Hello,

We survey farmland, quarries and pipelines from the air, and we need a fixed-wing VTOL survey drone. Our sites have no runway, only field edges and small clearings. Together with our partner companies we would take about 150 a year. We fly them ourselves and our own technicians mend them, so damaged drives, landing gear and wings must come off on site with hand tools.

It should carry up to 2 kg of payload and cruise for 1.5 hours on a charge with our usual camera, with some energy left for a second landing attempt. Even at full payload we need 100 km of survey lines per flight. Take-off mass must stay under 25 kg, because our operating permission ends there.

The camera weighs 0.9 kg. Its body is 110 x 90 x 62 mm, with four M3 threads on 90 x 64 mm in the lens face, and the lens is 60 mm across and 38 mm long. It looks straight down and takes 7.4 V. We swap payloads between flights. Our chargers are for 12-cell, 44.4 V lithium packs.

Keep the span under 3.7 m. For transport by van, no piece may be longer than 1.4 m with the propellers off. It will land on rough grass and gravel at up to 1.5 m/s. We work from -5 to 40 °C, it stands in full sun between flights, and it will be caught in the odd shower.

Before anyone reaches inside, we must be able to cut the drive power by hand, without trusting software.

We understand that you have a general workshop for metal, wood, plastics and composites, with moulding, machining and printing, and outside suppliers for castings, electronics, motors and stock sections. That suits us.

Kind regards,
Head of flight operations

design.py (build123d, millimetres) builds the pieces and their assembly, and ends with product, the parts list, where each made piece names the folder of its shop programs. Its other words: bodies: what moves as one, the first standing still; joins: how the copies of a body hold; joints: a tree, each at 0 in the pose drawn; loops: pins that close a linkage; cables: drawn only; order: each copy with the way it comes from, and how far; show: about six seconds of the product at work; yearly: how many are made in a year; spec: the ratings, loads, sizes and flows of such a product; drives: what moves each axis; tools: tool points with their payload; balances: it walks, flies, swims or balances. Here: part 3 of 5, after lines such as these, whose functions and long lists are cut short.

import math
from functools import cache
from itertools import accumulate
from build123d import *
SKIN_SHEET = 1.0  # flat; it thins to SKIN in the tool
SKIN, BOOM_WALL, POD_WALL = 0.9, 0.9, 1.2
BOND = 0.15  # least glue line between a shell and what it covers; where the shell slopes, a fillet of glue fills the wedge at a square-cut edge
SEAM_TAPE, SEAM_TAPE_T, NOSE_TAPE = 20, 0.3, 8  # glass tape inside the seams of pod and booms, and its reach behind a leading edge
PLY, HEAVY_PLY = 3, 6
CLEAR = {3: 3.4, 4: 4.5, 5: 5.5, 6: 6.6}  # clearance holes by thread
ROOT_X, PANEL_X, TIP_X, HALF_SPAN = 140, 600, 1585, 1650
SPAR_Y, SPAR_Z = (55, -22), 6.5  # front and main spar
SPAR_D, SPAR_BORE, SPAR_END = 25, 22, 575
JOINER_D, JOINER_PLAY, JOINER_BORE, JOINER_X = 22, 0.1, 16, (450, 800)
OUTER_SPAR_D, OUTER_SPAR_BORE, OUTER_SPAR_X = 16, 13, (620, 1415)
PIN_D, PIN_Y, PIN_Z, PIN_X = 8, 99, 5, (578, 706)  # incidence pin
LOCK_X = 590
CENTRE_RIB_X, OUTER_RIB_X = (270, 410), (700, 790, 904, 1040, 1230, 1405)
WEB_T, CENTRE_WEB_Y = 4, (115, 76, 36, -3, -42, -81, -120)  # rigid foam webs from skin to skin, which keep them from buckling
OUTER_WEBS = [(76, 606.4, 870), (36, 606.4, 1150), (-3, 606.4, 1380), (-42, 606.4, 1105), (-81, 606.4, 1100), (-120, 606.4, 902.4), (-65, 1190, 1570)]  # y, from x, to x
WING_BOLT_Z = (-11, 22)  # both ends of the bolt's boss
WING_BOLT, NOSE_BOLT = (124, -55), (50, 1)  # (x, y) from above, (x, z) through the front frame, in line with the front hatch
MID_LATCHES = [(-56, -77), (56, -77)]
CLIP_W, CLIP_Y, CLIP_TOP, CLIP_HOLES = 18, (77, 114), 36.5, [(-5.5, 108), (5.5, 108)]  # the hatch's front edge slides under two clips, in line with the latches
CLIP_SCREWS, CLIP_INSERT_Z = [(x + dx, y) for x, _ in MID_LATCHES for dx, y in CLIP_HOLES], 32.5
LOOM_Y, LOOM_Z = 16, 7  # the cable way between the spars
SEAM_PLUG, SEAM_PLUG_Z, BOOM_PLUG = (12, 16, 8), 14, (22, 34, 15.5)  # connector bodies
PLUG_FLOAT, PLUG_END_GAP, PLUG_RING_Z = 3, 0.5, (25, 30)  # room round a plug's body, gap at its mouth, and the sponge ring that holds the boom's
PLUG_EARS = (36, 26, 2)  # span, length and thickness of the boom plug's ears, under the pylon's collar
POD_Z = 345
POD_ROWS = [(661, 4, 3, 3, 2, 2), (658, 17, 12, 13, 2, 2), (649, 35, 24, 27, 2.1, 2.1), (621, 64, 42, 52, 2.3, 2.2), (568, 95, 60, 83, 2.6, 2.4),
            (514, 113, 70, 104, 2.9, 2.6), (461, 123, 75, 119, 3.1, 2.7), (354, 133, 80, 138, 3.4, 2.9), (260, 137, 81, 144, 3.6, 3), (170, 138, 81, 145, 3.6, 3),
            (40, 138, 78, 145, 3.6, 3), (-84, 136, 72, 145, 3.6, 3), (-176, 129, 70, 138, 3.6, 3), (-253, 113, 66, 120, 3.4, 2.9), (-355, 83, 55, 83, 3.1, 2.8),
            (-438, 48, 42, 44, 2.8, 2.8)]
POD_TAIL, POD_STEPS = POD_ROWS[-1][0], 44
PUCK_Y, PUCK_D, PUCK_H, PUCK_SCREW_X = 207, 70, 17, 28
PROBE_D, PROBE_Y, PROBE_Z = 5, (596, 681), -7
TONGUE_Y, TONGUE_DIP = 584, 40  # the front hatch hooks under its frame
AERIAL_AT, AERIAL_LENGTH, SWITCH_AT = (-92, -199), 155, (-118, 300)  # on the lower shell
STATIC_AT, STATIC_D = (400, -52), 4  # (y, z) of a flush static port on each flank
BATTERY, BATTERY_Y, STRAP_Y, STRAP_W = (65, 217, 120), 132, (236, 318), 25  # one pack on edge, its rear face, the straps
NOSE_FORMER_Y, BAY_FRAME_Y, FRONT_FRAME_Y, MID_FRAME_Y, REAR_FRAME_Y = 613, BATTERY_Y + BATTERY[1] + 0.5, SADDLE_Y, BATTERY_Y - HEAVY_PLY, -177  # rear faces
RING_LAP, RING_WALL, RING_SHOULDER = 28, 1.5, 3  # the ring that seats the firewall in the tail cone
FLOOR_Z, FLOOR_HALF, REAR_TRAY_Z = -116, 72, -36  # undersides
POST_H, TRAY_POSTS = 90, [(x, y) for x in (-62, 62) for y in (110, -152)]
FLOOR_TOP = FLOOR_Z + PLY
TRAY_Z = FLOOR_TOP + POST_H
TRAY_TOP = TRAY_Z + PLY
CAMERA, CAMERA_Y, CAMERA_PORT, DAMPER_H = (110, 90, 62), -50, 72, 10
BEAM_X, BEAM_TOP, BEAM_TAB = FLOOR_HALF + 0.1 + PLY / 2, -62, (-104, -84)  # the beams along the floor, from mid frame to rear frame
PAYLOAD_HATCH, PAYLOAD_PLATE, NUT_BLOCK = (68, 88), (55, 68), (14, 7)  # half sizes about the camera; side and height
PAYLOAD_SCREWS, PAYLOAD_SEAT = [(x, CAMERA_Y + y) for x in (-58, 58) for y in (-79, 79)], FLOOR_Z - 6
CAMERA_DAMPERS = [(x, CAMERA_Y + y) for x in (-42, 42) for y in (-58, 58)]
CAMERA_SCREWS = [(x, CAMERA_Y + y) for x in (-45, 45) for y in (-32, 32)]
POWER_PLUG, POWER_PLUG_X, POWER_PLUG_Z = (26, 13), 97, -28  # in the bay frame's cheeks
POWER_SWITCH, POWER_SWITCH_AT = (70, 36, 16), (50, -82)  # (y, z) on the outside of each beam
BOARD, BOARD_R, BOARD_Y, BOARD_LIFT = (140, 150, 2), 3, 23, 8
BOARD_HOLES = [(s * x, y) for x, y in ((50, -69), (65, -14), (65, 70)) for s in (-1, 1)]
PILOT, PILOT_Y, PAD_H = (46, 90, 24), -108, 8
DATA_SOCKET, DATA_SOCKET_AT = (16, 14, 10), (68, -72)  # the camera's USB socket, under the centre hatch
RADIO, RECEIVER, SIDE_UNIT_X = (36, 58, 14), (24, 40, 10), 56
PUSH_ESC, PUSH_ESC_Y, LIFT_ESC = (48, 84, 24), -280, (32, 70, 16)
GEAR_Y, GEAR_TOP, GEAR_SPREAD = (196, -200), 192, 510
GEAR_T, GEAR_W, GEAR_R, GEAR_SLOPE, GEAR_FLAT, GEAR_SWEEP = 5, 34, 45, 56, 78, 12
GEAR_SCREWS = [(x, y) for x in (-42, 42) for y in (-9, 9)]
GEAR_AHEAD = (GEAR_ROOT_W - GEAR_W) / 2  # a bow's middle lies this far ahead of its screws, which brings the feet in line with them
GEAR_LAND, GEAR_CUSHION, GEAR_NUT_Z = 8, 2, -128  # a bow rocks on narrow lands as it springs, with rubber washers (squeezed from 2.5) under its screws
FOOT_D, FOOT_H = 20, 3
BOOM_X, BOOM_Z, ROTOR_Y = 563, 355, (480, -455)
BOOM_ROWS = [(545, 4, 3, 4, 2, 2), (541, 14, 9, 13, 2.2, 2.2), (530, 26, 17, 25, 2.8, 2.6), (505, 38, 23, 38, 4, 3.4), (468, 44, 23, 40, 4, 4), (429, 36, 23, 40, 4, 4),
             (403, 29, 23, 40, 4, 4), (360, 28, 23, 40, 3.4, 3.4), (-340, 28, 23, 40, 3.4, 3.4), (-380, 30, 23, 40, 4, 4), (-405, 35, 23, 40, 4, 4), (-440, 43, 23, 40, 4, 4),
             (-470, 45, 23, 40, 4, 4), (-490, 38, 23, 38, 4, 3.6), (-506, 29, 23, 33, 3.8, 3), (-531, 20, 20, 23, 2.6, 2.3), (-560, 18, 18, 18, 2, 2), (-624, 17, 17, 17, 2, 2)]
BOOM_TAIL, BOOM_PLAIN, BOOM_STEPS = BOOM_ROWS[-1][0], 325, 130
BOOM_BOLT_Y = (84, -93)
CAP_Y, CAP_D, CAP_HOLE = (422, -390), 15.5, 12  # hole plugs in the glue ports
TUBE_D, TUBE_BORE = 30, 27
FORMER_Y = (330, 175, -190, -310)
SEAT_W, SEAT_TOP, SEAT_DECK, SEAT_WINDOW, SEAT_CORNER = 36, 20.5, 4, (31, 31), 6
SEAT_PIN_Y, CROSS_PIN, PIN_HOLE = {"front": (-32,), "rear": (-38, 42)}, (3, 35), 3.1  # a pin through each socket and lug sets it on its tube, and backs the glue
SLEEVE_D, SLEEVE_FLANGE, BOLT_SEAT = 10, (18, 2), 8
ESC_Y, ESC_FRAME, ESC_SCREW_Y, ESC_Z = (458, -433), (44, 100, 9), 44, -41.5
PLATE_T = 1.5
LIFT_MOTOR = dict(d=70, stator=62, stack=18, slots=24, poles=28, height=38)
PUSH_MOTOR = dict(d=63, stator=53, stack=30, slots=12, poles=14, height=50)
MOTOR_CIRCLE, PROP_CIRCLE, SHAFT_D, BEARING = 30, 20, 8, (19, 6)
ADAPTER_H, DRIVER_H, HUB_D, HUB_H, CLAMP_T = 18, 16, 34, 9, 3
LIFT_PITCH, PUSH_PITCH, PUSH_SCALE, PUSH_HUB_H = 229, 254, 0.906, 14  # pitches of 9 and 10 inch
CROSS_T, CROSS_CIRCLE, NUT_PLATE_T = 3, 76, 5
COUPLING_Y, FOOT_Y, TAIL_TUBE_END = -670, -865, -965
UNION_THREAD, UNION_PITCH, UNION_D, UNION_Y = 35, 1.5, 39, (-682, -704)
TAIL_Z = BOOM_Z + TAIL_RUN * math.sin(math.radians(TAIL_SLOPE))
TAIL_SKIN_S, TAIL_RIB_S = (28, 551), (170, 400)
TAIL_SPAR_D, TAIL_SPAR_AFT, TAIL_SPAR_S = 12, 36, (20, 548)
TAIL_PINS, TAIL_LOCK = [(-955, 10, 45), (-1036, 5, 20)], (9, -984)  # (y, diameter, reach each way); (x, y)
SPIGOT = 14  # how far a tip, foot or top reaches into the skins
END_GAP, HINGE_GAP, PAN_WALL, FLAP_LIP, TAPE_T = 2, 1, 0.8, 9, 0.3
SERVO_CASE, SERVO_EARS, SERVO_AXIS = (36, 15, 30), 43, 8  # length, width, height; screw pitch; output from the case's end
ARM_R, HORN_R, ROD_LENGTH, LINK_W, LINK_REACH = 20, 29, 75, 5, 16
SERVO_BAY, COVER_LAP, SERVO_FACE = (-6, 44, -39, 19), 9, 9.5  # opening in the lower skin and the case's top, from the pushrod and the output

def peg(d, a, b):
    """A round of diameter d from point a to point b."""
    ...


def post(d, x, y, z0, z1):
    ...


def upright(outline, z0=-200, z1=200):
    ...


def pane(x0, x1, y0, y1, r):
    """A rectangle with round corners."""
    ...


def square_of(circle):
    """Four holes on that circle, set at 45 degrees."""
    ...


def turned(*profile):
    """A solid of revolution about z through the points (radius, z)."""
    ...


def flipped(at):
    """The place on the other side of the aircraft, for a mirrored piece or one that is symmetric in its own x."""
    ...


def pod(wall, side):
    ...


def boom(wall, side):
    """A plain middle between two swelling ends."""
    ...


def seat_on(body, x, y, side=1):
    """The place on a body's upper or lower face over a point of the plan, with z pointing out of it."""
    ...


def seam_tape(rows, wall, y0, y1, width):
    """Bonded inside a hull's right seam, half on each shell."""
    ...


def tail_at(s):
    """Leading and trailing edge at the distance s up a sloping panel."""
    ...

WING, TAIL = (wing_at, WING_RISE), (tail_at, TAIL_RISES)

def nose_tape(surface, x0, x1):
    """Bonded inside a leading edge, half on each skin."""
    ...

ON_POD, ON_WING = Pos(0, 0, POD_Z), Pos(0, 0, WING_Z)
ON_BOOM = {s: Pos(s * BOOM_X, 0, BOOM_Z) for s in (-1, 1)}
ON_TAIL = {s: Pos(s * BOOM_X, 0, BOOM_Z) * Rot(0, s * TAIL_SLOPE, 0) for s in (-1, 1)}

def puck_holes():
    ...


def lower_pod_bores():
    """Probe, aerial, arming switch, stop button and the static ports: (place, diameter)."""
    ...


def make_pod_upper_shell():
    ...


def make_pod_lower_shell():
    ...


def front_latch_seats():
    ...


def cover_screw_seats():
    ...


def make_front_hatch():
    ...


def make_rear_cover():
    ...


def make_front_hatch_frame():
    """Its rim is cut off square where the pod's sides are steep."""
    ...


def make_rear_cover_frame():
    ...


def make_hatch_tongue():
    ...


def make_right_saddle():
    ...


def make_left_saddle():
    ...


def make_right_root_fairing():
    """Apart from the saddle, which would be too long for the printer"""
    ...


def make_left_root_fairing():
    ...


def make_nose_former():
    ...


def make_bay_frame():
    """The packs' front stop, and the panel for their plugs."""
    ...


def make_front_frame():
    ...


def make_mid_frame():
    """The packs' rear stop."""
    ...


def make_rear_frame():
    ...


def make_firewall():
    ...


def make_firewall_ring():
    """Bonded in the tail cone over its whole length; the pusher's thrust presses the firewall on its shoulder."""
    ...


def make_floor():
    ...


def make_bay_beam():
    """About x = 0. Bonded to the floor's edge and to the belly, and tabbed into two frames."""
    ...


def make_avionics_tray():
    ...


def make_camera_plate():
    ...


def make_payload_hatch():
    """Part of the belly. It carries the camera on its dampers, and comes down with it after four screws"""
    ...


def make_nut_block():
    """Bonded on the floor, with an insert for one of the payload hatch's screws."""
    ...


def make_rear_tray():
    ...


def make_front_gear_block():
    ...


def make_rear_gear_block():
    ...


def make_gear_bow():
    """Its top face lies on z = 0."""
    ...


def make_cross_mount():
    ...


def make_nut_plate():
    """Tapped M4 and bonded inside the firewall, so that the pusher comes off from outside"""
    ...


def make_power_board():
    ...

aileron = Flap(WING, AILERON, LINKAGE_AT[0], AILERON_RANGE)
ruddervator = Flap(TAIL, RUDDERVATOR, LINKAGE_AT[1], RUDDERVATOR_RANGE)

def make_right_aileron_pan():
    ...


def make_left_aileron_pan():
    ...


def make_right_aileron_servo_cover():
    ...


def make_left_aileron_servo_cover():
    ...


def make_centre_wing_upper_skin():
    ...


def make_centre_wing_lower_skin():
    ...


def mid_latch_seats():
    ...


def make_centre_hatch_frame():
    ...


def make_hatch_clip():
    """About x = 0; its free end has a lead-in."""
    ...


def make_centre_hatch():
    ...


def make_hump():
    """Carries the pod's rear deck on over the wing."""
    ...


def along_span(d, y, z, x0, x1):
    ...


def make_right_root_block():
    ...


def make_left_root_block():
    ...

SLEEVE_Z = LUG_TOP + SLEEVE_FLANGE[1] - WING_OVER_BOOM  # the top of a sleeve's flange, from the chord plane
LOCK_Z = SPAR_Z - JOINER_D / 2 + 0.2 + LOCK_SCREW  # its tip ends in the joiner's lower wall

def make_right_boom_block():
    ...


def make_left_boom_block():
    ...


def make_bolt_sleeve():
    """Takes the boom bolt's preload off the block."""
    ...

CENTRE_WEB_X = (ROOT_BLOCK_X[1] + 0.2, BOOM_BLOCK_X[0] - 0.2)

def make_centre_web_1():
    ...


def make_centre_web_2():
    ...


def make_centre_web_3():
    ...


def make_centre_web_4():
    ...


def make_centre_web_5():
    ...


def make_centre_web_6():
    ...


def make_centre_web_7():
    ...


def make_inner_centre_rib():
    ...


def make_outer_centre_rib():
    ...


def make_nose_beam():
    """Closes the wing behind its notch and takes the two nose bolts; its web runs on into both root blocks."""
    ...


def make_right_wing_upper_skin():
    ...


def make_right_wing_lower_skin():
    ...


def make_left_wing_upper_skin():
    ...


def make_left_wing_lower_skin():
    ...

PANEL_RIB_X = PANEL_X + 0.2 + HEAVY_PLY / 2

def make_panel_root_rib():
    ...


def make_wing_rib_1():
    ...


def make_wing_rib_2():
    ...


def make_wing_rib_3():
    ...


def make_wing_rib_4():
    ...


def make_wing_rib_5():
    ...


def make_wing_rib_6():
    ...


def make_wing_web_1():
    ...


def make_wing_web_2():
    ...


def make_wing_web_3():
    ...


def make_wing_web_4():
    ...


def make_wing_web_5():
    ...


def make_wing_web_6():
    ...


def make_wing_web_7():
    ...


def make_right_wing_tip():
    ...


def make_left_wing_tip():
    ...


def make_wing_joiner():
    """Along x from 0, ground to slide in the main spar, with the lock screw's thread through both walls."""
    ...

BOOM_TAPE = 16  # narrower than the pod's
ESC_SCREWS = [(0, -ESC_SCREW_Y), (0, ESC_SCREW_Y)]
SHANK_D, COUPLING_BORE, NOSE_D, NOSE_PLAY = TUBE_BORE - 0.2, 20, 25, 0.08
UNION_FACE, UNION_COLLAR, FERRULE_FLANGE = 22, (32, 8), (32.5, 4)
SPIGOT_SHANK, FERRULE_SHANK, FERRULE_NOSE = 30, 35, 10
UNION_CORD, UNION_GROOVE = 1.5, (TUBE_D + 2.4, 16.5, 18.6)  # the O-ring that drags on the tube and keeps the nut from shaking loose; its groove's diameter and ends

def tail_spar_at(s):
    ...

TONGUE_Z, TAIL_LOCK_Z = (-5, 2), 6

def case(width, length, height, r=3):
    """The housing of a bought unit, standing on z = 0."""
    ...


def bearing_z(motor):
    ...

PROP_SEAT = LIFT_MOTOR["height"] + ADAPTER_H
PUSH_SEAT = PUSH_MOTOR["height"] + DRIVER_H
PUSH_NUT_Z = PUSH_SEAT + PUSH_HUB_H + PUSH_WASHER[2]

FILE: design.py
# ---------------------------------------------------------------- other bought units
@cache
def outer_spar():
    """Its root is sanded to a glue line in the joiner."""
    r, bore, root, length = OUTER_SPAR_D / 2, OUTER_SPAR_BORE / 2, JOINER_X[1] - OUTER_SPAR_X[0], OUTER_SPAR_X[1] - OUTER_SPAR_X[0]
    return turned((bore, 0), (r - BOND, 0), (r - BOND, root), (r, root + 5), (r, length), (bore, length))


EAR_Z, ARM_Z = (-9, -6.5), (4, 7)
SERVO_SCREW_Y = [SERVO_AXIS - SERVO_CASE[0] / 2 + way * SERVO_EARS / 2 for way in (-1, 1)]


@cache
def servo_case():
    """z is the output's axis, and 0 the top of the case."""
    (length, width, height), (low, high) = SERVO_CASE, SERVO_SCREW_Y
    with BuildPart() as servo:
        add(upright(pane(-width / 2, width / 2, SERVO_AXIS - length, SERVO_AXIS, 1.5), -height, 0))
        add([upright(pane(-5.5, 5.5, low - 3.5, high + 3.5, 2), *EAR_Z), post(11, 0, 0, 0, 1.5)])
        add([post(6, 0, 0, -5, 2), *(post(3.2, 0, y, *EAR_Z) for y in SERVO_SCREW_Y)], mode=Mode.SUBTRACT)
    return servo.part


@cache
def servo_arm():
    with BuildPart() as arm:
        with BuildSketch(Plane.XY.offset(ARM_Z[0])):
            Circle(4.5)
            SlotCenterPoint((0, ARM_R / 2), (0, ARM_R), 7)
            with Locations((0, ARM_R)):
                Circle(1.5, mode=Mode.SUBTRACT)
        extrude(amount=ARM_Z[1] - ARM_Z[0])
        add(post(5.94, 0, 0, -4.9, ARM_Z[0]))
    return arm.part


BALL_D, LINK_THREAD, PUSHROD = 7, 6.5, 60


@cache
def link_eye():
    """The ball's axis is x, and the shank points along y."""
    with BuildPart() as eye:
        add([along_span(9, 0, 0, -1.7, 1.7), peg(4.8, (0, 4, 0), (0, LINK_REACH, 0))])
        Sphere(BALL_D / 2 + 0.02, mode=Mode.SUBTRACT)
        add(peg(3, (0, LINK_THREAD, 0), (0, LINK_REACH, 0)), mode=Mode.SUBTRACT)
    return eye.part


@cache
def link_ball():
    with BuildPart() as ball:
        Sphere(BALL_D / 2, rotation=(0, 90, 0))
        Box(LINK_W, BALL_D + 1, BALL_D + 1, mode=Mode.INTERSECT)
        add(along_span(3.05, 0, 0, -LINK_W, LINK_W), mode=Mode.SUBTRACT)
    return ball.part


@cache
def hatch_latch():
    """An M3 screw with a crossed finger grip, without the ring that keeps it captive in its hatch"""
    with BuildPart() as latch:
        add(turned((0, -7), (1.5, -7), (1.5, 0), (3.5, 0), (3.5, 3), (2.5, 4), (0, 4)))
        with BuildSketch(Plane.XY.offset(1.5)):
            for angle in (65, 115):
                SlotOverall(24, 2.6, rotation=angle)
        extrude(amount=2)
    return latch.part


@cache
def blanking_cap():
    r, lip = CAP_HOLE / 2 - 0.05, -BOOM_WALL - 0.4
    return turned((0, 1), (CAP_D / 2 - 1.5, 1), (CAP_D / 2, 0.4), (CAP_D / 2, 0), (r, 0), (r, lip), (r + 0.4, lip), (r - 0.4, -4), (r - 1, -4), (r - 1, 0), (0, 0))


PUCK_SEAT = 11


def gnss_antenna():
    r = PUCK_D / 2
    with BuildPart() as puck:
        add(turned((0, 0), (r - 1, 0), (r, 1), (r, PUCK_H - 5), (r - 4, PUCK_H - 1), (r - 18, PUCK_H - 1), (r - 19, PUCK_H), (0, PUCK_H)))
        with Locations((-PUCK_SCREW_X, 0, PUCK_H), (PUCK_SCREW_X, 0, PUCK_H)):
            CounterBoreHole(CLEAR[3] / 2, 3.1, PUCK_H - PUCK_SEAT)
    return puck.part


@cache
def pod_tape():
    return seam_tape(POD_ROWS, POD_WALL, POD_TAIL + RING_LAP + 1, NOSE_FORMER_Y - 1, SEAM_TAPE)


@cache
def boom_tape():
    return seam_tape(BOOM_ROWS, BOOM_WALL, BOOM_TAIL + 4, BOOM_ROWS[2][0] - 5, BOOM_TAPE)


@cache
def wing_tape(part):
    return nose_tape(*{"centre": (WING, *CENTRE_WEB_X), "outer": (WING, OUTER_WEBS[0][1], TIP_X - SPIGOT - 0.2),
                       "tail": (TAIL, TAIL_SKIN_S[0] + SPIGOT + 0.2, TAIL_SKIN_S[1] - SPIGOT - 0.2)}[part])


def pitot_probe():
    """Along z, with the mouth at its top."""
    length, r = PROBE_Y[1] - PROBE_Y[0], PROBE_D / 2
    return turned((0.6, 0), (1.25, 0), (1.25, 4), (r, 4), (r, length - 5), (1.2, length), (0.6, length))


STATIC_BARB = 12


@cache
def static_port():
    r = STATIC_D / 2
    return turned((0.5, 0.6), (3, 0.6), (5, 0.2), (5, 0), (r, 0), (r, -5), (1.25, -5), (1.25, -STATIC_BARB), (0.5, -STATIC_BARB))


AERIAL_THREAD, SWITCH_THREAD, SEAL_T = 6.35, 12, 1  # the rubber washers are squeezed from 1.2


def whip_aerial():
    r = AERIAL_THREAD / 2
    return turned((0, -9), (r, -9), (r, 0), (5, 0), (5, 14), (3, 22), (2, AERIAL_LENGTH - 1), (1.2, AERIAL_LENGTH), (0, AERIAL_LENGTH))


def arming_switch():
    r = SWITCH_THREAD / 2
    return turned((0, -18), (r - 1, -18), (r - 1, -12), (r, -12), (r, 0), (7, 0), (7, 0.7), (6.2, 1.5), (4.6, 1.5), (4.5, 1.8), (0, 1.8))


EMERGENCY_STOP_D = 16  # threaded body in the hole
EMERGENCY_STOP_COLLAR = 20  # collar diameter
EMERGENCY_STOP_COLLAR_H = 5  # collar height
EMERGENCY_STOP_HEAD = 30  # mushroom head diameter
EMERGENCY_STOP_HEAD_H = 14  # head height
EMERGENCY_STOP_RISE = 27  # head's top above the panel, without a key
EMERGENCY_STOP_TRAVEL = 4  # travel to the latch
EMERGENCY_STOP_KEY_D = 0  # lock barrel in the head, 0 for twist release
EMERGENCY_STOP_PANEL = 2  # panel thickness that it is drawn for
EMERGENCY_STOP_MAX_PANEL = 3.5  # thickest panel
EMERGENCY_STOP_NUT = 20  # fixing ring diameter
EMERGENCY_STOP_NUT_H = 4  # fixing ring height
EMERGENCY_STOP_DEEP = 28  # depth behind the panel's front, without solder tabs
EMERGENCY_STOP_BLOCK_W = 8.8  # width of one contact block
EMERGENCY_STOP_BLOCK_L = 17.8  # length of the contact blocks
EMERGENCY_STOP_BLOCKS = 2  # contact blocks side by side
EMERGENCY_STOP_SCREW = 0  # head of a terminal screw, turned from behind (0: solder tabs)
EMERGENCY_STOP_TERM_W = 2.8  # solder tab's width (0: screw terminals)
EMERGENCY_STOP_TERM_T = 0.5  # solder tab's thickness
EMERGENCY_STOP_TERM_L = 6  # solder tab's length


def make_emergency_stop_body():
    with BuildPart() as body:
        Cylinder(EMERGENCY_STOP_COLLAR / 2, EMERGENCY_STOP_COLLAR_H, align=(Align.CENTER, Align.CENTER, Align.MIN))
        fillet(body.edges().group_by(Axis.Z)[-1], 1.2)
        Cylinder(EMERGENCY_STOP_D / 2, EMERGENCY_STOP_MAX_PANEL + EMERGENCY_STOP_NUT_H + 2, rotation=(180, 0, 0), align=(Align.CENTER, Align.CENTER, Align.MIN))
        with Locations((0, 0, EMERGENCY_STOP_COLLAR_H)):
            Cylinder(0.41 * EMERGENCY_STOP_D + 0.15, 2 * EMERGENCY_STOP_TRAVEL + 2, mode=Mode.SUBTRACT)  # the head's stem slides here
    return body.part


def make_emergency_stop_head():
    with BuildPart() as head:
        with Locations((0, 0, EMERGENCY_STOP_RISE - EMERGENCY_STOP_HEAD_H / 2)):
            Cylinder(EMERGENCY_STOP_HEAD / 2, EMERGENCY_STOP_HEAD_H)
        fillet(head.edges().group_by(Axis.Z)[-1], 0.5 * EMERGENCY_STOP_HEAD_H)
        fillet(head.edges().group_by(Axis.Z)[0], 1.5)
        with Locations((0, 0, EMERGENCY_STOP_COLLAR_H - 0.8)):
            Cylinder(0.41 * EMERGENCY_STOP_D, EMERGENCY_STOP_RISE - EMERGENCY_STOP_COLLAR_H - 2, align=(Align.CENTER, Align.CENTER, Align.MIN))
        if EMERGENCY_STOP_KEY_D:
            with Locations((0, 0, EMERGENCY_STOP_RISE - 1)):
                Cylinder(EMERGENCY_STOP_KEY_D / 2, 5, align=(Align.CENTER, Align.CENTER, Align.MIN))
            with Locations((0, 0, EMERGENCY_STOP_RISE + 4)):
                Box(2, 0.55 * EMERGENCY_STOP_KEY_D, 6, mode=Mode.SUBTRACT)  # keyway
        else:
            with BuildSketch(Plane.XY.offset(EMERGENCY_STOP_RISE)):  # arrows that show the way to turn
                for a in (0, 120, 240):
                    SlotArc(CenterArc((0, 0), 0.19 * EMERGENCY_STOP_HEAD, a, 60), 0.035 * EMERGENCY_STOP_HEAD)
                    with Locations(Location((0.19 * EMERGENCY_STOP_HEAD * math.cos(math.radians(a)), 0.19 * EMERGENCY_STOP_HEAD * math.sin(math.radians(a)), 0), (0, 0, a + 30))):
                        RegularPolygon(0.07 * EMERGENCY_STOP_HEAD, 3)
            extrude(amount=-0.7, mode=Mode.SUBTRACT)
    return head.part


def make_emergency_stop_nut():
    with BuildPart() as nut:
        with Locations((0, 0, -EMERGENCY_STOP_PANEL - EMERGENCY_STOP_NUT_H / 2)):
            Cylinder(EMERGENCY_STOP_NUT / 2, EMERGENCY_STOP_NUT_H)
            with PolarLocations(EMERGENCY_STOP_NUT / 2, 12):
                Cylinder(0.05 * EMERGENCY_STOP_NUT, EMERGENCY_STOP_NUT_H, mode=Mode.SUBTRACT)
            Cylinder(EMERGENCY_STOP_D / 2, EMERGENCY_STOP_NUT_H, mode=Mode.SUBTRACT)
    return nut.part


def make_emergency_stop_contacts():
    top = -EMERGENCY_STOP_MAX_PANEL - EMERGENCY_STOP_NUT_H - 2
    with BuildPart() as contacts:
        with Locations((0, 0, top - 3)):
            Box(EMERGENCY_STOP_COLLAR, EMERGENCY_STOP_COLLAR, 6)  # coupling on the body's end
        fillet(contacts.edges().filter_by(Axis.Z), 2)
        with Locations((0, 0, (top - 6 - EMERGENCY_STOP_DEEP) / 2)):
            with GridLocations(EMERGENCY_STOP_BLOCK_W, 0, EMERGENCY_STOP_BLOCKS, 1):
                Box(EMERGENCY_STOP_BLOCK_W - 0.3, EMERGENCY_STOP_BLOCK_L, EMERGENCY_STOP_DEEP + top - 6)
        if EMERGENCY_STOP_SCREW:
            with GridLocations(EMERGENCY_STOP_BLOCK_W, EMERGENCY_STOP_BLOCK_L, EMERGENCY_STOP_BLOCKS, 2):
                with Locations((0, 0, 8 - EMERGENCY_STOP_DEEP)):
                    Box(4.5, 12, 4.5, mode=Mode.SUBTRACT)  # the wire goes in at the block's end
            with GridLocations(EMERGENCY_STOP_BLOCK_W, EMERGENCY_STOP_BLOCK_L - 10, EMERGENCY_STOP_BLOCKS, 2):
                with Locations((0, 0, -EMERGENCY_STOP_DEEP)):
                    Cylinder(EMERGENCY_STOP_SCREW / 2 + 0.5, 6, mode=Mode.SUBTRACT)
                with Locations((0, 0, 2.2 - EMERGENCY_STOP_DEEP)):
                    Cylinder(EMERGENCY_STOP_SCREW / 2, 2.4)  # terminal screw, sunk
                with Locations((0, 0, 1 - EMERGENCY_STOP_DEEP)):
                    Box(EMERGENCY_STOP_SCREW, 1, 1.6, mode=Mode.SUBTRACT)
        else:
            with Locations((0, 0, -EMERGENCY_STOP_DEEP - EMERGENCY_STOP_TERM_L / 2)):
                with GridLocations(EMERGENCY_STOP_BLOCK_W, EMERGENCY_STOP_BLOCK_L - 1.6 * EMERGENCY_STOP_TERM_W, EMERGENCY_STOP_BLOCKS, 2):
                    Box(EMERGENCY_STOP_TERM_W, EMERGENCY_STOP_TERM_T, EMERGENCY_STOP_TERM_L)
    return contacts.part


LENS = (60, 38)


def survey_camera():
    d, length = LENS
    with BuildPart() as camera:
        add(case(*CAMERA, 6))
        add(turned((0, 0), (d / 2, 0), (d / 2, 1 - length), (d / 2 - 1, -length), (d / 2 - 6, -length), (d / 2 - 8, 3 - length), (0, 2 - length)))
        add([post(3, x, y - CAMERA_Y, 0, 8) for x, y in CAMERA_SCREWS], mode=Mode.SUBTRACT)
    return camera.part


@cache
def damper_plate():
    """One end of a rubber buffer, with its M4 stud pointing down."""
    return turned((0, -10), (1.5, -10), (2, -9.5), (2, 0), (4.7, 0), (4.7, 1), (0, 1))


STRAP_T = 1.2


@cache
def battery_strap():
    """Round both packs and the floor."""
    half, low, high = BATTERY[0], FLOOR_Z, FLOOR_TOP + BATTERY[2]
    with BuildPart() as strap:
        with BuildSketch(Plane.XZ):
            add(pane(-half - 0.2 - STRAP_T, half + 0.2 + STRAP_T, low - STRAP_T, high + STRAP_T, STRAP_T + 0.2))
            add(pane(-half - 0.2, half + 0.2, low, high, 0.2), mode=Mode.SUBTRACT)
        extrude(amount=STRAP_W / 2, both=True)
    return strap.part


PLUG_GRIP = 0.04  # the sprung contacts' interference


@cache
def plug(width, length, height, r, nose, reach):
    """A keyed plug: its body stands on z = 0, and its nose, which is that much smaller all round and has a lead-in, points down."""
    with BuildPart() as part:
        add([case(width, length, height, r), upright(keyed(width - 2 * nose + PLUG_GRIP, length - 2 * nose + PLUG_GRIP), -reach, 0)])
        chamfer(part.faces().sort_by(Axis.Z)[0].edges(), min(width, length) / 14)
    return part.part


def boom_plug():
    """It floats on the boom tube, which pushes it home; the pylon's collar draws it out by its ears."""
    span, length, thickness = PLUG_EARS
    collar = TUBE_D / 2 + BOOM_PLUG[2] - PLUG_RING_Z[0]
    with BuildPart() as part:
        add(plug(*BOOM_PAIR[0]))
        with BuildSketch(Plane.XY.offset(collar + PLUG_END_GAP)):
            RectangleRounded(span, length, 2)
        extrude(amount=thickness)
    return part.part


@cache
def socket(width, length, height, r, nose, reach):
    """Its mouth lies on z = 0, and its body below."""
    with BuildPart() as part:
        add(upright(pane(-width / 2, width / 2, -length / 2, length / 2, r), -height, 0))
        add(upright(keyed(width - 2 * nose, length - 2 * nose), -reach - 0.5, 0), mode=Mode.SUBTRACT)
    return part.part


def keyed(width, length):
    """A rectangle with two corners cut off, so that it mates one way only."""
    x, y, cut = width / 2, length / 2, min(width, length) / 4
    return Face(Wire.make_polygon([(-x, -y), (x, -y), (x, y - cut), (x - cut, y), (cut - x, y), (-x, y - cut)]))


POWER_SOCKET_H, POWER_PLUG_H, BOOM_SOCKET_H, TAIL_PLUG_H = 20, 22, 28, 20
POWER_PAIR = [(*POWER_PLUG, h, 2, 1.5, 10) for h in (POWER_PLUG_H, POWER_SOCKET_H)]

BOOM_PAIR = [(*BOOM_PLUG[:2], h, 3.3, 2.5, 7) for h in (BOOM_PLUG[2], BOOM_SOCKET_H)]
SEAM_PAIR = (SEAM_PLUG[1], SEAM_PLUG[2], SEAM_PLUG[0], 0.6, 1.2, 6)
TAIL_PAIR = [(d, d, TAIL_PLUG_H, d / 2 - 0.05, (d - 11) / 2, 6) for d in (16, COUPLING_BORE - 0.1)]

# ---------------------------------------------------------------- where every copy lies: right before left, front before rear, ailerons before ruddervators
HERE, OVER = Location(), Rot(180, 0, 0)
UP, DOWN, AHEAD, AFT, RIGHT, LEFT = (0, 0, 1), (0, 0, -1), (0, 1, 0), (0, -1, 0), (1, 0, 0), (-1, 0, 0)
ON_RIGHT_BOOM, ON_LEFT_TAIL, ON_TAIL_TOP = ON_BOOM[1], ON_TAIL[-1], Pos(0, 0, TAIL_Z)


def aimed(point, way):
    """z points that way; x lies across the aircraft, or along it where z points across."""
    way = Vector(way).normalized()
    across = Vector(AHEAD if abs(way.X) > 0.9 else RIGHT)
    return Plane(point, x_dir=across - way * way.dot(across), z_dir=way).location


def at_points(points, z, turn=HERE):
    return [Pos(x, y, z) * turn for x, y in points]


def within(base, *places):
    return [base * at for at in places]


def sides(base, *places, plate_t=None):
    """The right copies, then the left ones; a flat piece of the thickness plate_t is turned over for the other side."""
    given = within(base, *places)
    other = [flipped(at) * (Pos(0, 0, plate_t) * Rot(0, 180, 0) if plate_t else HERE) for at in given]
    return other + given if base.position.X < 0 else given + other


def handed(name, base, place=HERE):
    return {f"{side} {name}": [at] for side, at in zip(SIDES, sides(base, place))}


def on_flaps(places):
    return [at for base, flap in FLAPS.values() for at in sides(base, *places(flap))]


def on_rotors(*places):
    return [motor * at for motor in LIFT_MOTORS for at in places]


def flap_places(name, base, flap):
    return {**handed(f"{name} pan", base, flap.top.location), **handed(f"{name} servo cover", base, flap.bay), **handed(f"{name} servo frame", base, flap.bay),
            f"{name.title()} skin": sides(base, flap.top.location * Pos(0, 0, -SKIN_SHEET), plate_t=SKIN_SHEET),
            f"{name.title()} hinge tape": sides(base, flap.top.location * Pos(0, 0, -SKIN_SHEET - TAPE_T), plate_t=TAPE_T),
            f"{name.title()} web": sides(base, flap.web_place() * Pos(0, 0, -PLY), plate_t=PLY),
            **{f"{name.title()} {part}": sides(base, flap.link * Pos(LINK_W, 0, 0)) for part in ("horn", "hardpoint")}}


def servo_at(flap):
    return flap.bay * Pos(SERVO_FACE, 0, 0) * Rot(0, -90, 0)


def rod_ends(flap):
    return [flap.rod, flap.rod * Pos(0, ROD_LENGTH, 0) * Rot(180, 0, 0)]


def motor_places(name, motors, motor):
    parts = {f"{name} {part}": motors for part in ("base", "stator", "winding", "magnets", "bell")}
    return {**parts, f"{name} bearing": [at * Pos(0, 0, z) for at in motors for z in bearing_z(motor)], f"{name} circlip": [at * Pos(0, 0, 0.6) for at in motors]}


SIDES = ("Right", "Left")
FLAPS = {"aileron": (ON_WING, aileron), "ruddervator": (ON_LEFT_TAIL, ruddervator)}
ROTORS = {"front right": 1, "rear right": -1, "front left": -1, "rear left": 1}  # 1 turns anticlockwise, seen from above
LIFT_MOTORS = sides(ON_RIGHT_BOOM, *(Pos(0, y, SEAT_TOP) for y in ROTOR_Y))
ON_FIREWALL, PUSHER = (ON_POD * aimed((0, y, 0), AFT) for y in (POD_TAIL, POD_TAIL - CROSS_T))
ON_COUPLING = ON_RIGHT_BOOM * aimed((0, COUPLING_Y, 0), AFT)
CAMERA_PLATE_Z, BOARD_Z = FLOOR_TOP + DAMPER_H, TRAY_TOP + BOARD_LIFT
BOARD_TOP, BOARD_POSTS = BOARD_Z + BOARD[2], [(x, BOARD_Y + y) for x, y in BOARD_HOLES]
PLUG_Y = BAY_FRAME_Y + HEAVY_PLY + 1  # where the packs' plugs meet their sockets
PUCK_Z = seat_on(pod(0, 1), 0, PUCK_Y).position.Z + 0.02
SENSOR, SENSOR_X, TEE, TEE_Z = (24, 20, 14), 40, (14, 10, 8), 17  # airspeed sensor, and the tee of its static hoses
AERIAL, SWITCH, STOP, *STATIC_PORTS = (at for at, _ in lower_pod_bores()[1:])
SPINE_Y = (ROTOR_Y[0] - SEAT_WINDOW[1] / 2, ROTOR_Y[1] + SEAT_WINDOW[1] / 2)
STUB_Y = ROTOR_Y[1] - SEAT_WINDOW[1] / 2
BOOM_PIN_Y = [*BOOM_BOLT_Y, *(rotor + y for rotor, pins in zip(ROTOR_Y, SEAT_PIN_Y.values()) for y in pins)]
TAIL_TUBE_Y = COUPLING_Y - UNION_FACE - FERRULE_FLANGE[1]
TAIL_SPAR = tail_spar_at(TAIL_SPAR_S[1]) - tail_spar_at(TAIL_SPAR_S[0])
WASHER = {4: (12, 4.3, 1), 5: (15, 5.3, 1.2), 6: (12, 6.4, 1.6)}
NOSE_BOLTS = [aimed((s * NOSE_BOLT[0], FRONT_FRAME_Y, NOSE_BOLT[1]), AHEAD) for s in (1, -1)]
CROSS_BOLTS = at_points(square_of(CROSS_CIRCLE), 0)
GEAR_BOLTS = [(x, y + dy) for y in GEAR_Y for x, dy in GEAR_SCREWS]
ESC_BOLTS = [(x, y + dy) for y in ESC_Y for x, dy in ESC_SCREWS]
PUCK_BOLTS = [(x, y) for x, y, _ in puck_holes()[1:]]
HATCH_SEATS = [*within(ON_POD, *front_latch_seats()), *within(ON_WING, *mid_latch_seats())]

AT = {
    # Pod
    **{name: [ON_POD] for name in ("Pod lower shell", "Pod upper shell", "Front hatch", "Front hatch frame", "Rear cover", "Rear cover frame", "Front gear block", "Rear gear block",
                                   "Firewall ring", "Payload hatch", "Front hatch gasket", "Rear cover gasket")},
    **{name: [ON_POD * aimed((0, y, 0), AFT)] for name, y in (("Nose former", NOSE_FORMER_Y), ("Bay frame", BAY_FRAME_Y), ("Front frame", FRONT_FRAME_Y),
                                                              ("Mid frame", MID_FRAME_Y), ("Rear frame", REAR_FRAME_Y), ("Firewall", POD_TAIL))},
    **{name: [ON_POD * Pos(0, 0, z)] for name, z in (("Floor", FLOOR_Z), ("Avionics tray", TRAY_Z), ("Camera plate", CAMERA_PLATE_Z), ("Rear tray", REAR_TRAY_Z))},
    **handed("saddle", ON_POD), **handed("root fairing", ON_POD),
    **handed("pod seam tape", ON_POD),
    "Bay beam": sides(ON_POD, Pos(BEAM_X, 0, 0)),
    "Hatch tongue": [ON_POD * seat_on(pod(0, 1), 0, TONGUE_Y)],
    "Hatch latch": HATCH_SEATS,
    "Latch insert": [at * Pos(0, 0, -wall - BOND) for at, wall in zip(HATCH_SEATS, [POD_WALL] * 2 + [SKIN] * 2)],
    "Cover screw, nylon patch": within(ON_POD, *cover_screw_seats()),
    "Cover insert": [ON_POD * at * Pos(0, 0, -POD_WALL - BOND) for at in cover_screw_seats()],
    "Gear bow": [Pos(0, y + GEAR_AHEAD, GEAR_TOP) for y in GEAR_Y],
    "Gear cushion": at_points(GEAR_BOLTS, GEAR_TOP - GEAR_T, OVER),
    "Gear washer": at_points(GEAR_BOLTS, GEAR_TOP - GEAR_T - GEAR_CUSHION, OVER),
    "Gear screw": at_points(GEAR_BOLTS, GEAR_TOP - GEAR_T - GEAR_CUSHION - WASHER[4][2], OVER),
    "Gear nut": at_points(GEAR_BOLTS, POD_Z + GEAR_NUT_Z),
    "Gear foot": [Pos(s * (GEAR_SPREAD - FOOT_D - 4) / 2, y + GEAR_AHEAD - GEAR_SWEEP, FOOT_H) for y in GEAR_Y for s in (1, -1)],
    # Equipment
    "Tray post": within(ON_POD, *at_points(TRAY_POSTS, FLOOR_TOP)),
    "Tray screw, thread lock": within(ON_POD, *at_points(TRAY_POSTS, FLOOR_Z, OVER), *at_points(TRAY_POSTS, TRAY_TOP)),
    "Power board": [ON_POD * Pos(0, BOARD_Y, BOARD_Z)],
    "Board standoff": within(ON_POD, *at_points(BOARD_POSTS, TRAY_TOP)),
    "Board screw, thread lock": within(ON_POD, *at_points(BOARD_POSTS, BOARD_TOP)),
    "Standoff screw, thread lock": within(ON_POD, *at_points(BOARD_POSTS, TRAY_Z, OVER)),
    "Autopilot": [ON_POD * Pos(0, PILOT_Y, TRAY_TOP + PAD_H)],
    "Damping pad": [ON_POD * Pos(sx * (PILOT[0] / 2 - 8), PILOT_Y + sy * (PILOT[1] / 2 - 8), TRAY_TOP) for sx in (1, -1) for sy in (1, -1)],
    "Telemetry radio": [ON_POD * Pos(-SIDE_UNIT_X, PILOT_Y, TRAY_TOP)],
    "Receiver": [ON_POD * Pos(SIDE_UNIT_X, PILOT_Y, TRAY_TOP)],
    "Survey camera": [ON_POD * Pos(0, CAMERA_Y, CAMERA_PLATE_Z + PLY)],
    "Camera screw, thread lock": within(ON_POD, *at_points(CAMERA_SCREWS, CAMERA_PLATE_Z, OVER)),
    "Damper plate": within(ON_POD, *at_points(CAMERA_DAMPERS, FLOOR_TOP), *at_points(CAMERA_DAMPERS, CAMERA_PLATE_Z, OVER)),
    "Damper rubber": within(ON_POD, *at_points(CAMERA_DAMPERS, FLOOR_TOP + 1)),
    "Damper insert": within(ON_POD, *at_points(CAMERA_DAMPERS, FLOOR_TOP)),
    "Damper nut": within(ON_POD, *at_points(CAMERA_DAMPERS, CAMERA_PLATE_Z + PLY)),
    "Nut block": within(ON_POD, *at_points(PAYLOAD_SCREWS, FLOOR_TOP)),
    "Payload insert": within(ON_POD, *at_points(PAYLOAD_SCREWS, FLOOR_TOP + NUT_BLOCK[1])),
    "Payload screw, nylon patch": within(ON_POD, *at_points(PAYLOAD_SCREWS, PAYLOAD_SEAT, OVER)),
    "Data socket": [ON_POD * Pos(*DATA_SOCKET_AT, TRAY_TOP)],
    "Battery": sides(ON_POD, Pos(BATTERY[0] / 2, BATTERY_Y + BATTERY[1] / 2, FLOOR_TOP)),
    "Battery strap": [ON_POD * Pos(0, y, 0) for y in STRAP_Y],
    **{name: sides(ON_POD, aimed((POWER_PLUG_X, PLUG_Y, POWER_PLUG_Z), AHEAD)) for name in ("Power socket", "Battery plug")},
    "Power switch": sides(ON_POD, aimed((BEAM_X + PLY / 2, *POWER_SWITCH_AT), RIGHT)),
    **{f"Stop button {part}": [ON_POD * STOP] for part in ("body", "head", "contacts")},
    "Stop button washer": [ON_POD * STOP * Pos(0, 0, -POD_WALL - 0.4) * OVER],
    "Stop button nut": [ON_POD * STOP * Pos(0, 0, EMERGENCY_STOP_PANEL - POD_WALL - 0.4 - SEAL_T)],
    "GNSS antenna": [ON_POD * Pos(0, PUCK_Y, PUCK_Z)],
    "Antenna screw": within(ON_POD, *at_points(PUCK_BOLTS, PUCK_Z + PUCK_SEAT)),
    "Antenna washer": within(ON_POD, *at_points(PUCK_BOLTS, PUCK_Z - POD_WALL - 0.2, OVER)),
    "Antenna nut": within(ON_POD, *at_points(PUCK_BOLTS, PUCK_Z - POD_WALL - 0.2 - SEAL_T, OVER)),
    "Pitot probe": [ON_POD * aimed((0, PROBE_Y[0], PROBE_Z), AHEAD)],
    "Airspeed sensor": [ON_POD * aimed((SENSOR_X, NOSE_FORMER_Y, PROBE_Z), AFT)],
    "Static port": within(ON_POD, *STATIC_PORTS),
    "Static tee": [ON_POD * aimed((SENSOR_X, NOSE_FORMER_Y, TEE_Z), AFT)],
    "Whip aerial": [ON_POD * AERIAL],
    "Aerial washer": [ON_POD * AERIAL * Pos(0, 0, -POD_WALL - 0.1) * OVER],
    "Aerial nut": [ON_POD * AERIAL * Pos(0, 0, -POD_WALL - 0.1 - SEAL_T) * OVER],
    "Arming switch": [ON_POD * SWITCH],
    "Switch washer": [ON_POD * SWITCH * Pos(0, 0, -POD_WALL - 0.3) * OVER],
    "Switch nut": [ON_POD * SWITCH * Pos(0, 0, -POD_WALL - 0.3 - SEAL_T) * OVER],
    # Pusher
    **motor_places("Pusher motor", [PUSHER], PUSH_MOTOR),
    "Propeller driver": [PUSHER * Pos(0, 0, PUSH_MOTOR["height"])],
    "Pusher propeller": [PUSHER * Pos(0, 0, PUSH_SEAT + PUSH_HUB_H) * OVER * Rot(0, 0, 90)],
    "Pusher washer": [PUSHER * Pos(0, 0, PUSH_SEAT + PUSH_HUB_H)],
    "Pusher nut": [PUSHER * Pos(0, 0, PUSH_NUT_Z)],
    "Cross mount": [ON_FIREWALL],
    "Pusher motor screw, thread lock": within(ON_FIREWALL, *at_points(square_of(MOTOR_CIRCLE), 0, OVER)),
    "Cross bolt, thread lock": [ON_FIREWALL * at * Pos(0, 0, CROSS_T) for at in CROSS_BOLTS],
    "Nut plate": [ON_FIREWALL * Pos(0, 0, -HEAVY_PLY - NUT_PLATE_T)],
    "Pusher speed controller": [ON_POD * Pos(0, PUSH_ESC_Y, REAR_TRAY_Z + PLY)],
    # Centre wing
    **{name: [ON_WING] for name in ("Centre wing upper skin", "Centre wing lower skin", "Centre hatch", "Centre hatch frame", "Centre hatch gasket", "Hump", "Nose beam")},
    "Hatch clip": [ON_WING * Pos(x, 0, 0) for x, _ in MID_LATCHES],
    "Clip screw, nylon patch": within(ON_WING, *at_points(CLIP_SCREWS, CLIP_TOP)),
    "Clip insert": within(ON_WING, *at_points(CLIP_SCREWS, CLIP_INSERT_Z)),
    **handed("root block", ON_WING), **handed("boom block", ON_WING),
    "Centre spar": [ON_WING * aimed((-SPAR_END, y, SPAR_Z), RIGHT) for y in SPAR_Y],
    "Inner centre rib": sides(ON_WING, Pos(CENTRE_RIB_X[0], 0, 0)),
    "Outer centre rib": sides(ON_WING, Pos(CENTRE_RIB_X[1], 0, 0)),
    **{f"Centre web {k + 1}": sides(ON_WING, aimed((0, y + WEB_T / 2, 0), AFT), plate_t=WEB_T) for k, y in enumerate(CENTRE_WEB_Y)},
    **handed("centre nose tape", ON_WING),
    "Wing bolt, nylon patch": sides(ON_WING, Pos(*WING_BOLT, WING_BOLT_Z[1] + WASHER[5][2])),
    "Wing washer": [*sides(ON_WING, Pos(*WING_BOLT, WING_BOLT_Z[1])), *(ON_WING * at * Pos(0, 0, HEAVY_PLY) for at in NOSE_BOLTS)],
    "Wing insert": [*sides(ON_WING, Pos(*WING_BOLT, WING_BOLT_Z[0])), *within(ON_WING, *NOSE_BOLTS)],
    "Nose bolt, nylon patch": [ON_WING * at * Pos(0, 0, HEAVY_PLY + WASHER[5][2]) for at in NOSE_BOLTS],
    "Bolt sleeve": sides(ON_WING, *(Pos(BOOM_X, y, SLEEVE_Z) for y in BOOM_BOLT_Y)),
    "Boom washer": sides(ON_WING, *(Pos(BOOM_X, y, BOLT_SEAT) for y in BOOM_BOLT_Y)),
    "Boom bolt, nylon patch": sides(ON_WING, *(Pos(BOOM_X, y, BOLT_SEAT + WASHER[6][2]) for y in BOOM_BOLT_Y)),
    "Boom socket": sides(ON_WING, Pos(BOOM_X, LOOM_Y, SLEEVE_Z) * Rot(0, 180, 0)),
    "Seam socket": sides(ON_WING, aimed((PANEL_X, LOOM_Y, SEAM_PLUG_Z), RIGHT)),
    # Outer wings
    **handed("wing upper skin", ON_WING), **handed("wing lower skin", ON_WING), **handed("wing tip", ON_WING),
    "Panel root rib": sides(ON_WING, Pos(PANEL_RIB_X, 0, 0)),
    **{f"Wing rib {k + 1}": sides(ON_WING, Pos(x, 0, 0)) for k, x in enumerate(OUTER_RIB_X)},
    **{f"Wing web {k + 1}": sides(ON_WING, aimed((0, y + WEB_T / 2, 0), AFT), plate_t=WEB_T) for k, (y, _, _) in enumerate(OUTER_WEBS)},
    **handed("wing nose tape", ON_WING),
    "Wing joiner": [ON_WING * Pos(s * JOINER_X[0], SPAR_Y[1], SPAR_Z) * Rot(0, 0, 90 - 90 * s) for s in (1, -1)],
    "Outer spar": sides(ON_WING, aimed((OUTER_SPAR_X[0], SPAR_Y[1], SPAR_Z), RIGHT)),
    "Incidence pin": sides(ON_WING, aimed((PIN_X[0] + 2, PIN_Y, PIN_Z), LEFT)),
    "Seam plug": sides(ON_WING, aimed((PANEL_X, LOOM_Y, SEAM_PLUG_Z), RIGHT)),
    "Wing lock screw, nylon patch": sides(ON_WING, Pos(LOCK_X, SPAR_Y[1], LOCK_Z)),
    # Control surfaces
    **{key: places for name, (base, flap) in FLAPS.items() for key, places in flap_places(name, base, flap).items()},
    "Servo case": on_flaps(lambda flap: [servo_at(flap)]),
    "Servo arm": on_flaps(lambda flap: [flap.link * Pos(flap.output) * Pos(SERVO_FACE, 0, 0) * Rot(0, -90, 0) * Rot(0, 0, 90)]),
    "Servo screw": on_flaps(lambda flap: [servo_at(flap) * Pos(0, y, EAR_Z[1]) for y in SERVO_SCREW_Y]),
    "Servo cover screw, nylon patch": on_flaps(lambda flap: [flap.bay * at for at in at_points(flap.cover_screws(), -SERVO_CASE[1] / 2 - 1.5, OVER)]),
    "Servo cover insert": on_flaps(lambda flap: [flap.bay * at for at in flap.insert_seats()]),
    "Horn insert": on_flaps(lambda flap: [flap.rod * aimed((LINK_W / 2, 0, 0), LEFT)]),
    "Link eye": on_flaps(rod_ends),
    "Link ball": on_flaps(rod_ends),
    "Link lock nut": on_flaps(lambda flap: [at * aimed((0, LINK_REACH, 0), AHEAD) * Rot(0, 0, 30) for at in rod_ends(flap)]),
    "Link screw, thread lock": on_flaps(lambda flap: [at * aimed((-LINK_W / 2, 0, 0), LEFT) for at in rod_ends(flap)]),
    "Pushrod": on_flaps(lambda flap: [flap.rod * aimed((0, (ROD_LENGTH + PUSHROD) / 2, 0), AHEAD)]),
    # Booms
    "Boom upper shell": sides(ON_RIGHT_BOOM, HERE),
    "Boom lower shell": sides(ON_RIGHT_BOOM, HERE),
    **handed("pylon", ON_RIGHT_BOOM),
    "Boom tube": sides(ON_RIGHT_BOOM, aimed((0, SPINE_Y[0], 0), AFT)),
    "Boom stub": sides(ON_RIGHT_BOOM, aimed((0, STUB_Y, 0), AFT)),
    "Boom former": sides(ON_RIGHT_BOOM, *(aimed((0, y + PLY, 0), AFT) for y in FORMER_Y)),
    "Boom lug": sides(ON_RIGHT_BOOM, *(Pos(0, y, 0) for y in BOOM_BOLT_Y)),
    "Front motor seat": sides(ON_RIGHT_BOOM, Pos(0, ROTOR_Y[0], 0)),
    "Rear motor seat": sides(ON_RIGHT_BOOM, Pos(0, ROTOR_Y[1], 0)),
    "Boom pin": sides(ON_RIGHT_BOOM, *(aimed((-CROSS_PIN[1] / 2, y, 0), RIGHT) for y in BOOM_PIN_Y)),
    **{f"Boom seam tape, {side.lower()}": sides(ON_RIGHT_BOOM, HERE) for side in SIDES},
    "Boom plug": sides(ON_WING, Pos(BOOM_X, LOOM_Y, SLEEVE_Z - PLUG_END_GAP) * Rot(0, 180, 0)),
    "Plug ring": sides(ON_RIGHT_BOOM, Pos(0, LOOM_Y, PLUG_RING_Z[0])),
    "Blanking cap": sides(ON_RIGHT_BOOM, *(Pos(0, y, seat_on(boom(0, 1), 0, y).position.Z) for y in CAP_Y)),
    "Controller frame": sides(ON_RIGHT_BOOM, *(Pos(0, y, ESC_Z) for y in ESC_Y)),
    "Lift speed controller": sides(ON_RIGHT_BOOM, *(Pos(0, y, ESC_Z) for y in ESC_Y)),
    "Cooling plate": sides(ON_RIGHT_BOOM, *(Pos(0, y, ESC_Z - PLATE_T) for y in ESC_Y)),
    "Cooling plate screw, nylon patch": sides(ON_RIGHT_BOOM, *at_points(ESC_BOLTS, ESC_Z - PLATE_T, OVER)),
    "Cooling plate insert": sides(ON_RIGHT_BOOM, *at_points(ESC_BOLTS, ESC_Z, OVER)),
    **motor_places("Lift motor", LIFT_MOTORS, LIFT_MOTOR),
    "Lift motor screw, thread lock": on_rotors(*at_points(square_of(MOTOR_CIRCLE), -SEAT_DECK, OVER)),
    "Lift propeller CCW": [at for at, hand in zip(on_rotors(Pos(0, 0, PROP_SEAT)), ROTORS.values()) if hand > 0],
    "Lift propeller CW": [at for at, hand in zip(on_rotors(Pos(0, 0, PROP_SEAT)), ROTORS.values()) if hand < 0],
    "Propeller clamp": on_rotors(Pos(0, 0, PROP_SEAT + HUB_H)),
    "Propeller screw, thread lock": on_rotors(*at_points(square_of(PROP_CIRCLE), PROP_SEAT + HUB_H + CLAMP_T)),
    # Tail
    "Tail spigot": sides(ON_COUPLING, HERE),
    "Tail socket": sides(ON_COUPLING, Pos(0, 0, UNION_FACE - FERRULE_NOSE - 0.5)),
    "Tail plug": sides(ON_COUPLING, Pos(0, 0, UNION_FACE - FERRULE_NOSE - 0.5)),
    "Tail ferrule": sides(ON_COUPLING, Pos(0, 0, UNION_FACE)),
    "Union nut": sides(ON_COUPLING, Pos(0, 0, COUPLING_Y - UNION_Y[0])),
    "Union O-ring": sides(ON_COUPLING, Pos(0, 0, COUPLING_Y - UNION_Y[0] + sum(UNION_GROOVE[1:]) / 2)),
    "Tail tube": sides(ON_COUPLING, Pos(0, 0, COUPLING_Y - TAIL_TUBE_Y)),
    **handed("tail upper skin", ON_LEFT_TAIL), **handed("tail lower skin", ON_LEFT_TAIL), **handed("tail foot", ON_LEFT_TAIL), **handed("tail top", ON_TAIL_TOP),
    **handed("tail nose tape", ON_LEFT_TAIL),
    "Tail spar": sides(ON_LEFT_TAIL, aimed(tail_spar_at(TAIL_SPAR_S[0]), TAIL_SPAR)),
    "Tail rib": sides(ON_LEFT_TAIL, *(Pos(s, tail_at(s)[0] - tail_at(TAIL_RIB_S[0])[0], 0) for s in TAIL_RIB_S)),
    **{name: [ON_TAIL_TOP * aimed((-reach, y, 0), LEFT)] for name, (y, _, reach) in zip(("Tail joiner pin", "Tail incidence pin"), TAIL_PINS)},
    "Tail lock screw, nylon patch": [ON_TAIL_TOP * Pos(*TAIL_LOCK, TAIL_LOCK_Z)],
    "Tail lock insert": [ON_TAIL_TOP * Pos(*TAIL_LOCK, TONGUE_Z[1])],
}


def copies(name, piece):
    return [(at, piece) for at in AT[name]]


if __name__ == "__main__":
    assembly = Compound(children=[
        *[at * piece for at, piece in copies("Pod lower shell", make_pod_lower_shell())],  # Pod lower shell
        *[at * piece for at, piece in copies("Pod upper shell", make_pod_upper_shell())],  # Pod upper shell
        *[at * piece for at, piece in copies("Front hatch", make_front_hatch())],  # Front hatch
        *[at * piece for at, piece in copies("Front hatch frame", make_front_hatch_frame())],  # Front hatch frame
        *[at * piece for at, piece in copies("Hatch tongue", make_hatch_tongue())],  # Hatch tongue
        *[at * piece for at, piece in copies("Rear cover", make_rear_cover())],  # Rear cover
        *[at * piece for at, piece in copies("Rear cover frame", make_rear_cover_frame())],  # Rear cover frame
        *[at * piece for at, piece in copies("Nose former", make_nose_former())],  # Nose former
        *[at * piece for at, piece in copies("Bay frame", make_bay_frame())],  # Bay frame
        *[at * piece for at, piece in copies("Front frame", make_front_frame())],  # Front frame
        *[at * piece for at, piece in copies("Mid frame", make_mid_frame())],  # Mid frame
        *[at * piece for at, piece in copies("Rear frame", make_rear_frame())],  # Rear frame
        *[at * piece for at, piece in copies("Firewall", make_firewall())],  # Firewall
        *[at * piece for at, piece in copies("Firewall ring", make_firewall_ring())],  # Firewall ring
        *[at * piece for at, piece in copies("Floor", make_floor())],  # Floor
        *[at * piece for at, piece in copies("Bay beam", make_bay_beam())],  # Bay beam
        *[at * piece for at, piece in copies("Nut block", make_nut_block())],  # Nut block
        *[at * piece for at, piece in copies("Payload hatch", make_payload_hatch())],  # Payload hatch
        *[at * piece for at, piece in copies("Avionics tray", make_avionics_tray())],  # Avionics tray
        *[at * piece for at, piece in copies("Camera plate", make_camera_plate())],  # Camera plate
        *[at * piece for at, piece in copies("Rear tray", make_rear_tray())],  # Rear tray
        *[at * piece for at, piece in copies("Right saddle", make_right_saddle())],  # Right saddle
        *[at * piece for at, piece in copies("Left saddle", make_left_saddle())],  # Left saddle
        *[at * piece for at, piece in copies("Right root fairing", make_right_root_fairing())],  # Right root fairing
        *[at * piece for at, piece in copies("Left root fairing", make_left_root_fairing())],  # Left root fairing
        *[at * piece for at, piece in copies("Front gear block", make_front_gear_block())],  # Front gear block
        *[at * piece for at, piece in copies("Rear gear block", make_rear_gear_block())],  # Rear gear block
        *[at * piece for at, piece in copies("Gear bow", make_gear_bow())],  # Gear bow
        *[at * piece for at, piece in copies("Cross mount", make_cross_mount())],  # Cross mount
        *[at * piece for at, piece in copies("Nut plate", make_nut_plate())],  # Nut plate
        *[at * piece for at, piece in copies("Power board", make_power_board())],  # Power board
        *[at * piece for at, piece in copies("Centre wing upper skin", make_centre_wing_upper_skin())],  # Centre wing upper skin
        *[at * piece for at, piece in copies("Centre wing lower skin", make_centre_wing_lower_skin())],  # Centre wing lower skin
        *[at * piece for at, piece in copies("Centre hatch", make_centre_hatch())],  # Centre hatch
        *[at * piece for at, piece in copies("Centre hatch frame", make_centre_hatch_frame())],  # Centre hatch frame
        *[at * piece for at, piece in copies("Hatch clip", make_hatch_clip())],  # Hatch clip
        *[at * piece for at, piece in copies("Hump", make_hump())],  # Hump
        *[at * piece for at, piece in copies("Right root block", make_right_root_block())],  # Right root block
        *[at * piece for at, piece in copies("Left root block", make_left_root_block())],  # Left root block
        *[at * piece for at, piece in copies("Right boom block", make_right_boom_block())],  # Right boom block
        *[at * piece for at, piece in copies("Left boom block", make_left_boom_block())],  # Left boom block
        *[at * piece for at, piece in copies("Inner centre rib", make_inner_centre_rib())],  # Inner centre rib
        *[at * piece for at, piece in copies("Outer centre rib", make_outer_centre_rib())],  # Outer centre rib
        *[at * piece for at, piece in copies("Nose beam", make_nose_beam())],  # Nose beam
        *[at * piece for at, piece in copies("Centre web 1", make_centre_web_1())],  # Centre web 1
        *[at * piece for at, piece in copies("Centre web 2", make_centre_web_2())],  # Centre web 2
        *[at * piece for at, piece in copies("Centre web 3", make_centre_web_3())],  # Centre web 3
        *[at * piece for at, piece in copies("Centre web 4", make_centre_web_4())],  # Centre web 4
        *[at * piece for at, piece in copies("Centre web 5", make_centre_web_5())],  # Centre web 5
        *[at * piece for at, piece in copies("Centre web 6", make_centre_web_6())],  # Centre web 6
        *[at * piece for at, piece in copies("Centre web 7", make_centre_web_7())],  # Centre web 7
        *[at * piece for at, piece in copies("Bolt sleeve", make_bolt_sleeve())],  # Bolt sleeve
        *[at * piece for at, piece in copies("Right wing upper skin", make_right_wing_upper_skin())],  # Right wing upper skin
        *[at * piece for at, piece in copies("Left wing upper skin", make_left_wing_upper_skin())],  # Left wing upper skin
        *[at * piece for at, piece in copies("Right wing lower skin", make_right_wing_lower_skin())],  # Right wing lower skin
        *[at * piece for at, piece in copies("Left wing lower skin", make_left_wing_lower_skin())],  # Left wing lower skin
        *[at * piece for at, piece in copies("Right wing tip", make_right_wing_tip())],  # Right wing tip
        *[at * piece for at, piece in copies("Left wing tip", make_left_wing_tip())],  # Left wing tip
        *[at * piece for at, piece in copies("Panel root rib", make_panel_root_rib())],  # Panel root rib
        *[at * piece for at, piece in copies("Wing rib 1", make_wing_rib_1())],  # Wing rib 1
        *[at * piece for at, piece in copies("Wing rib 2", make_wing_rib_2())],  # Wing rib 2
        *[at * piece for at, piece in copies("Wing rib 3", make_wing_rib_3())],  # Wing rib 3
        *[at * piece for at, piece in copies("Wing rib 4", make_wing_rib_4())],  # Wing rib 4
        *[at * piece for at, piece in copies("Wing rib 5", make_wing_rib_5())],  # Wing rib 5
        *[at * piece for at, piece in copies("Wing rib 6", make_wing_rib_6())],  # Wing rib 6
        *[at * piece for at, piece in copies("Wing web 1", make_wing_web_1())],  # Wing web 1
        *[at * piece for at, piece in copies("Wing web 2", make_wing_web_2())],  # Wing web 2
        *[at * piece for at, piece in copies("Wing web 3", make_wing_web_3())],  # Wing web 3
        *[at * piece for at, piece in copies("Wing web 4", make_wing_web_4())],  # Wing web 4
        *[at * piece for at, piece in copies("Wing web 5", make_wing_web_5())],  # Wing web 5
        *[at * piece for at, piece in copies("Wing web 6", make_wing_web_6())],  # Wing web 6
        *[at * piece for at, piece in copies("Wing web 7", make_wing_web_7())],  # Wing web 7
        *[at * piece for at, piece in copies("Wing joiner", make_wing_joiner())],  # Wing joiner
        *[at * piece for at, piece in copies("Right aileron pan", make_right_aileron_pan())],  # Right aileron pan
        *[at * piece for at, piece in copies("Left aileron pan", make_left_aileron_pan())],  # Left aileron pan
        *[at * piece for at, piece in copies("Right aileron servo cover", make_right_aileron_servo_cover())],  # Right aileron servo cover
        *[at * piece for at, piece in copies("Left aileron servo cover", make_left_aileron_servo_cover())],  # Left aileron servo cover
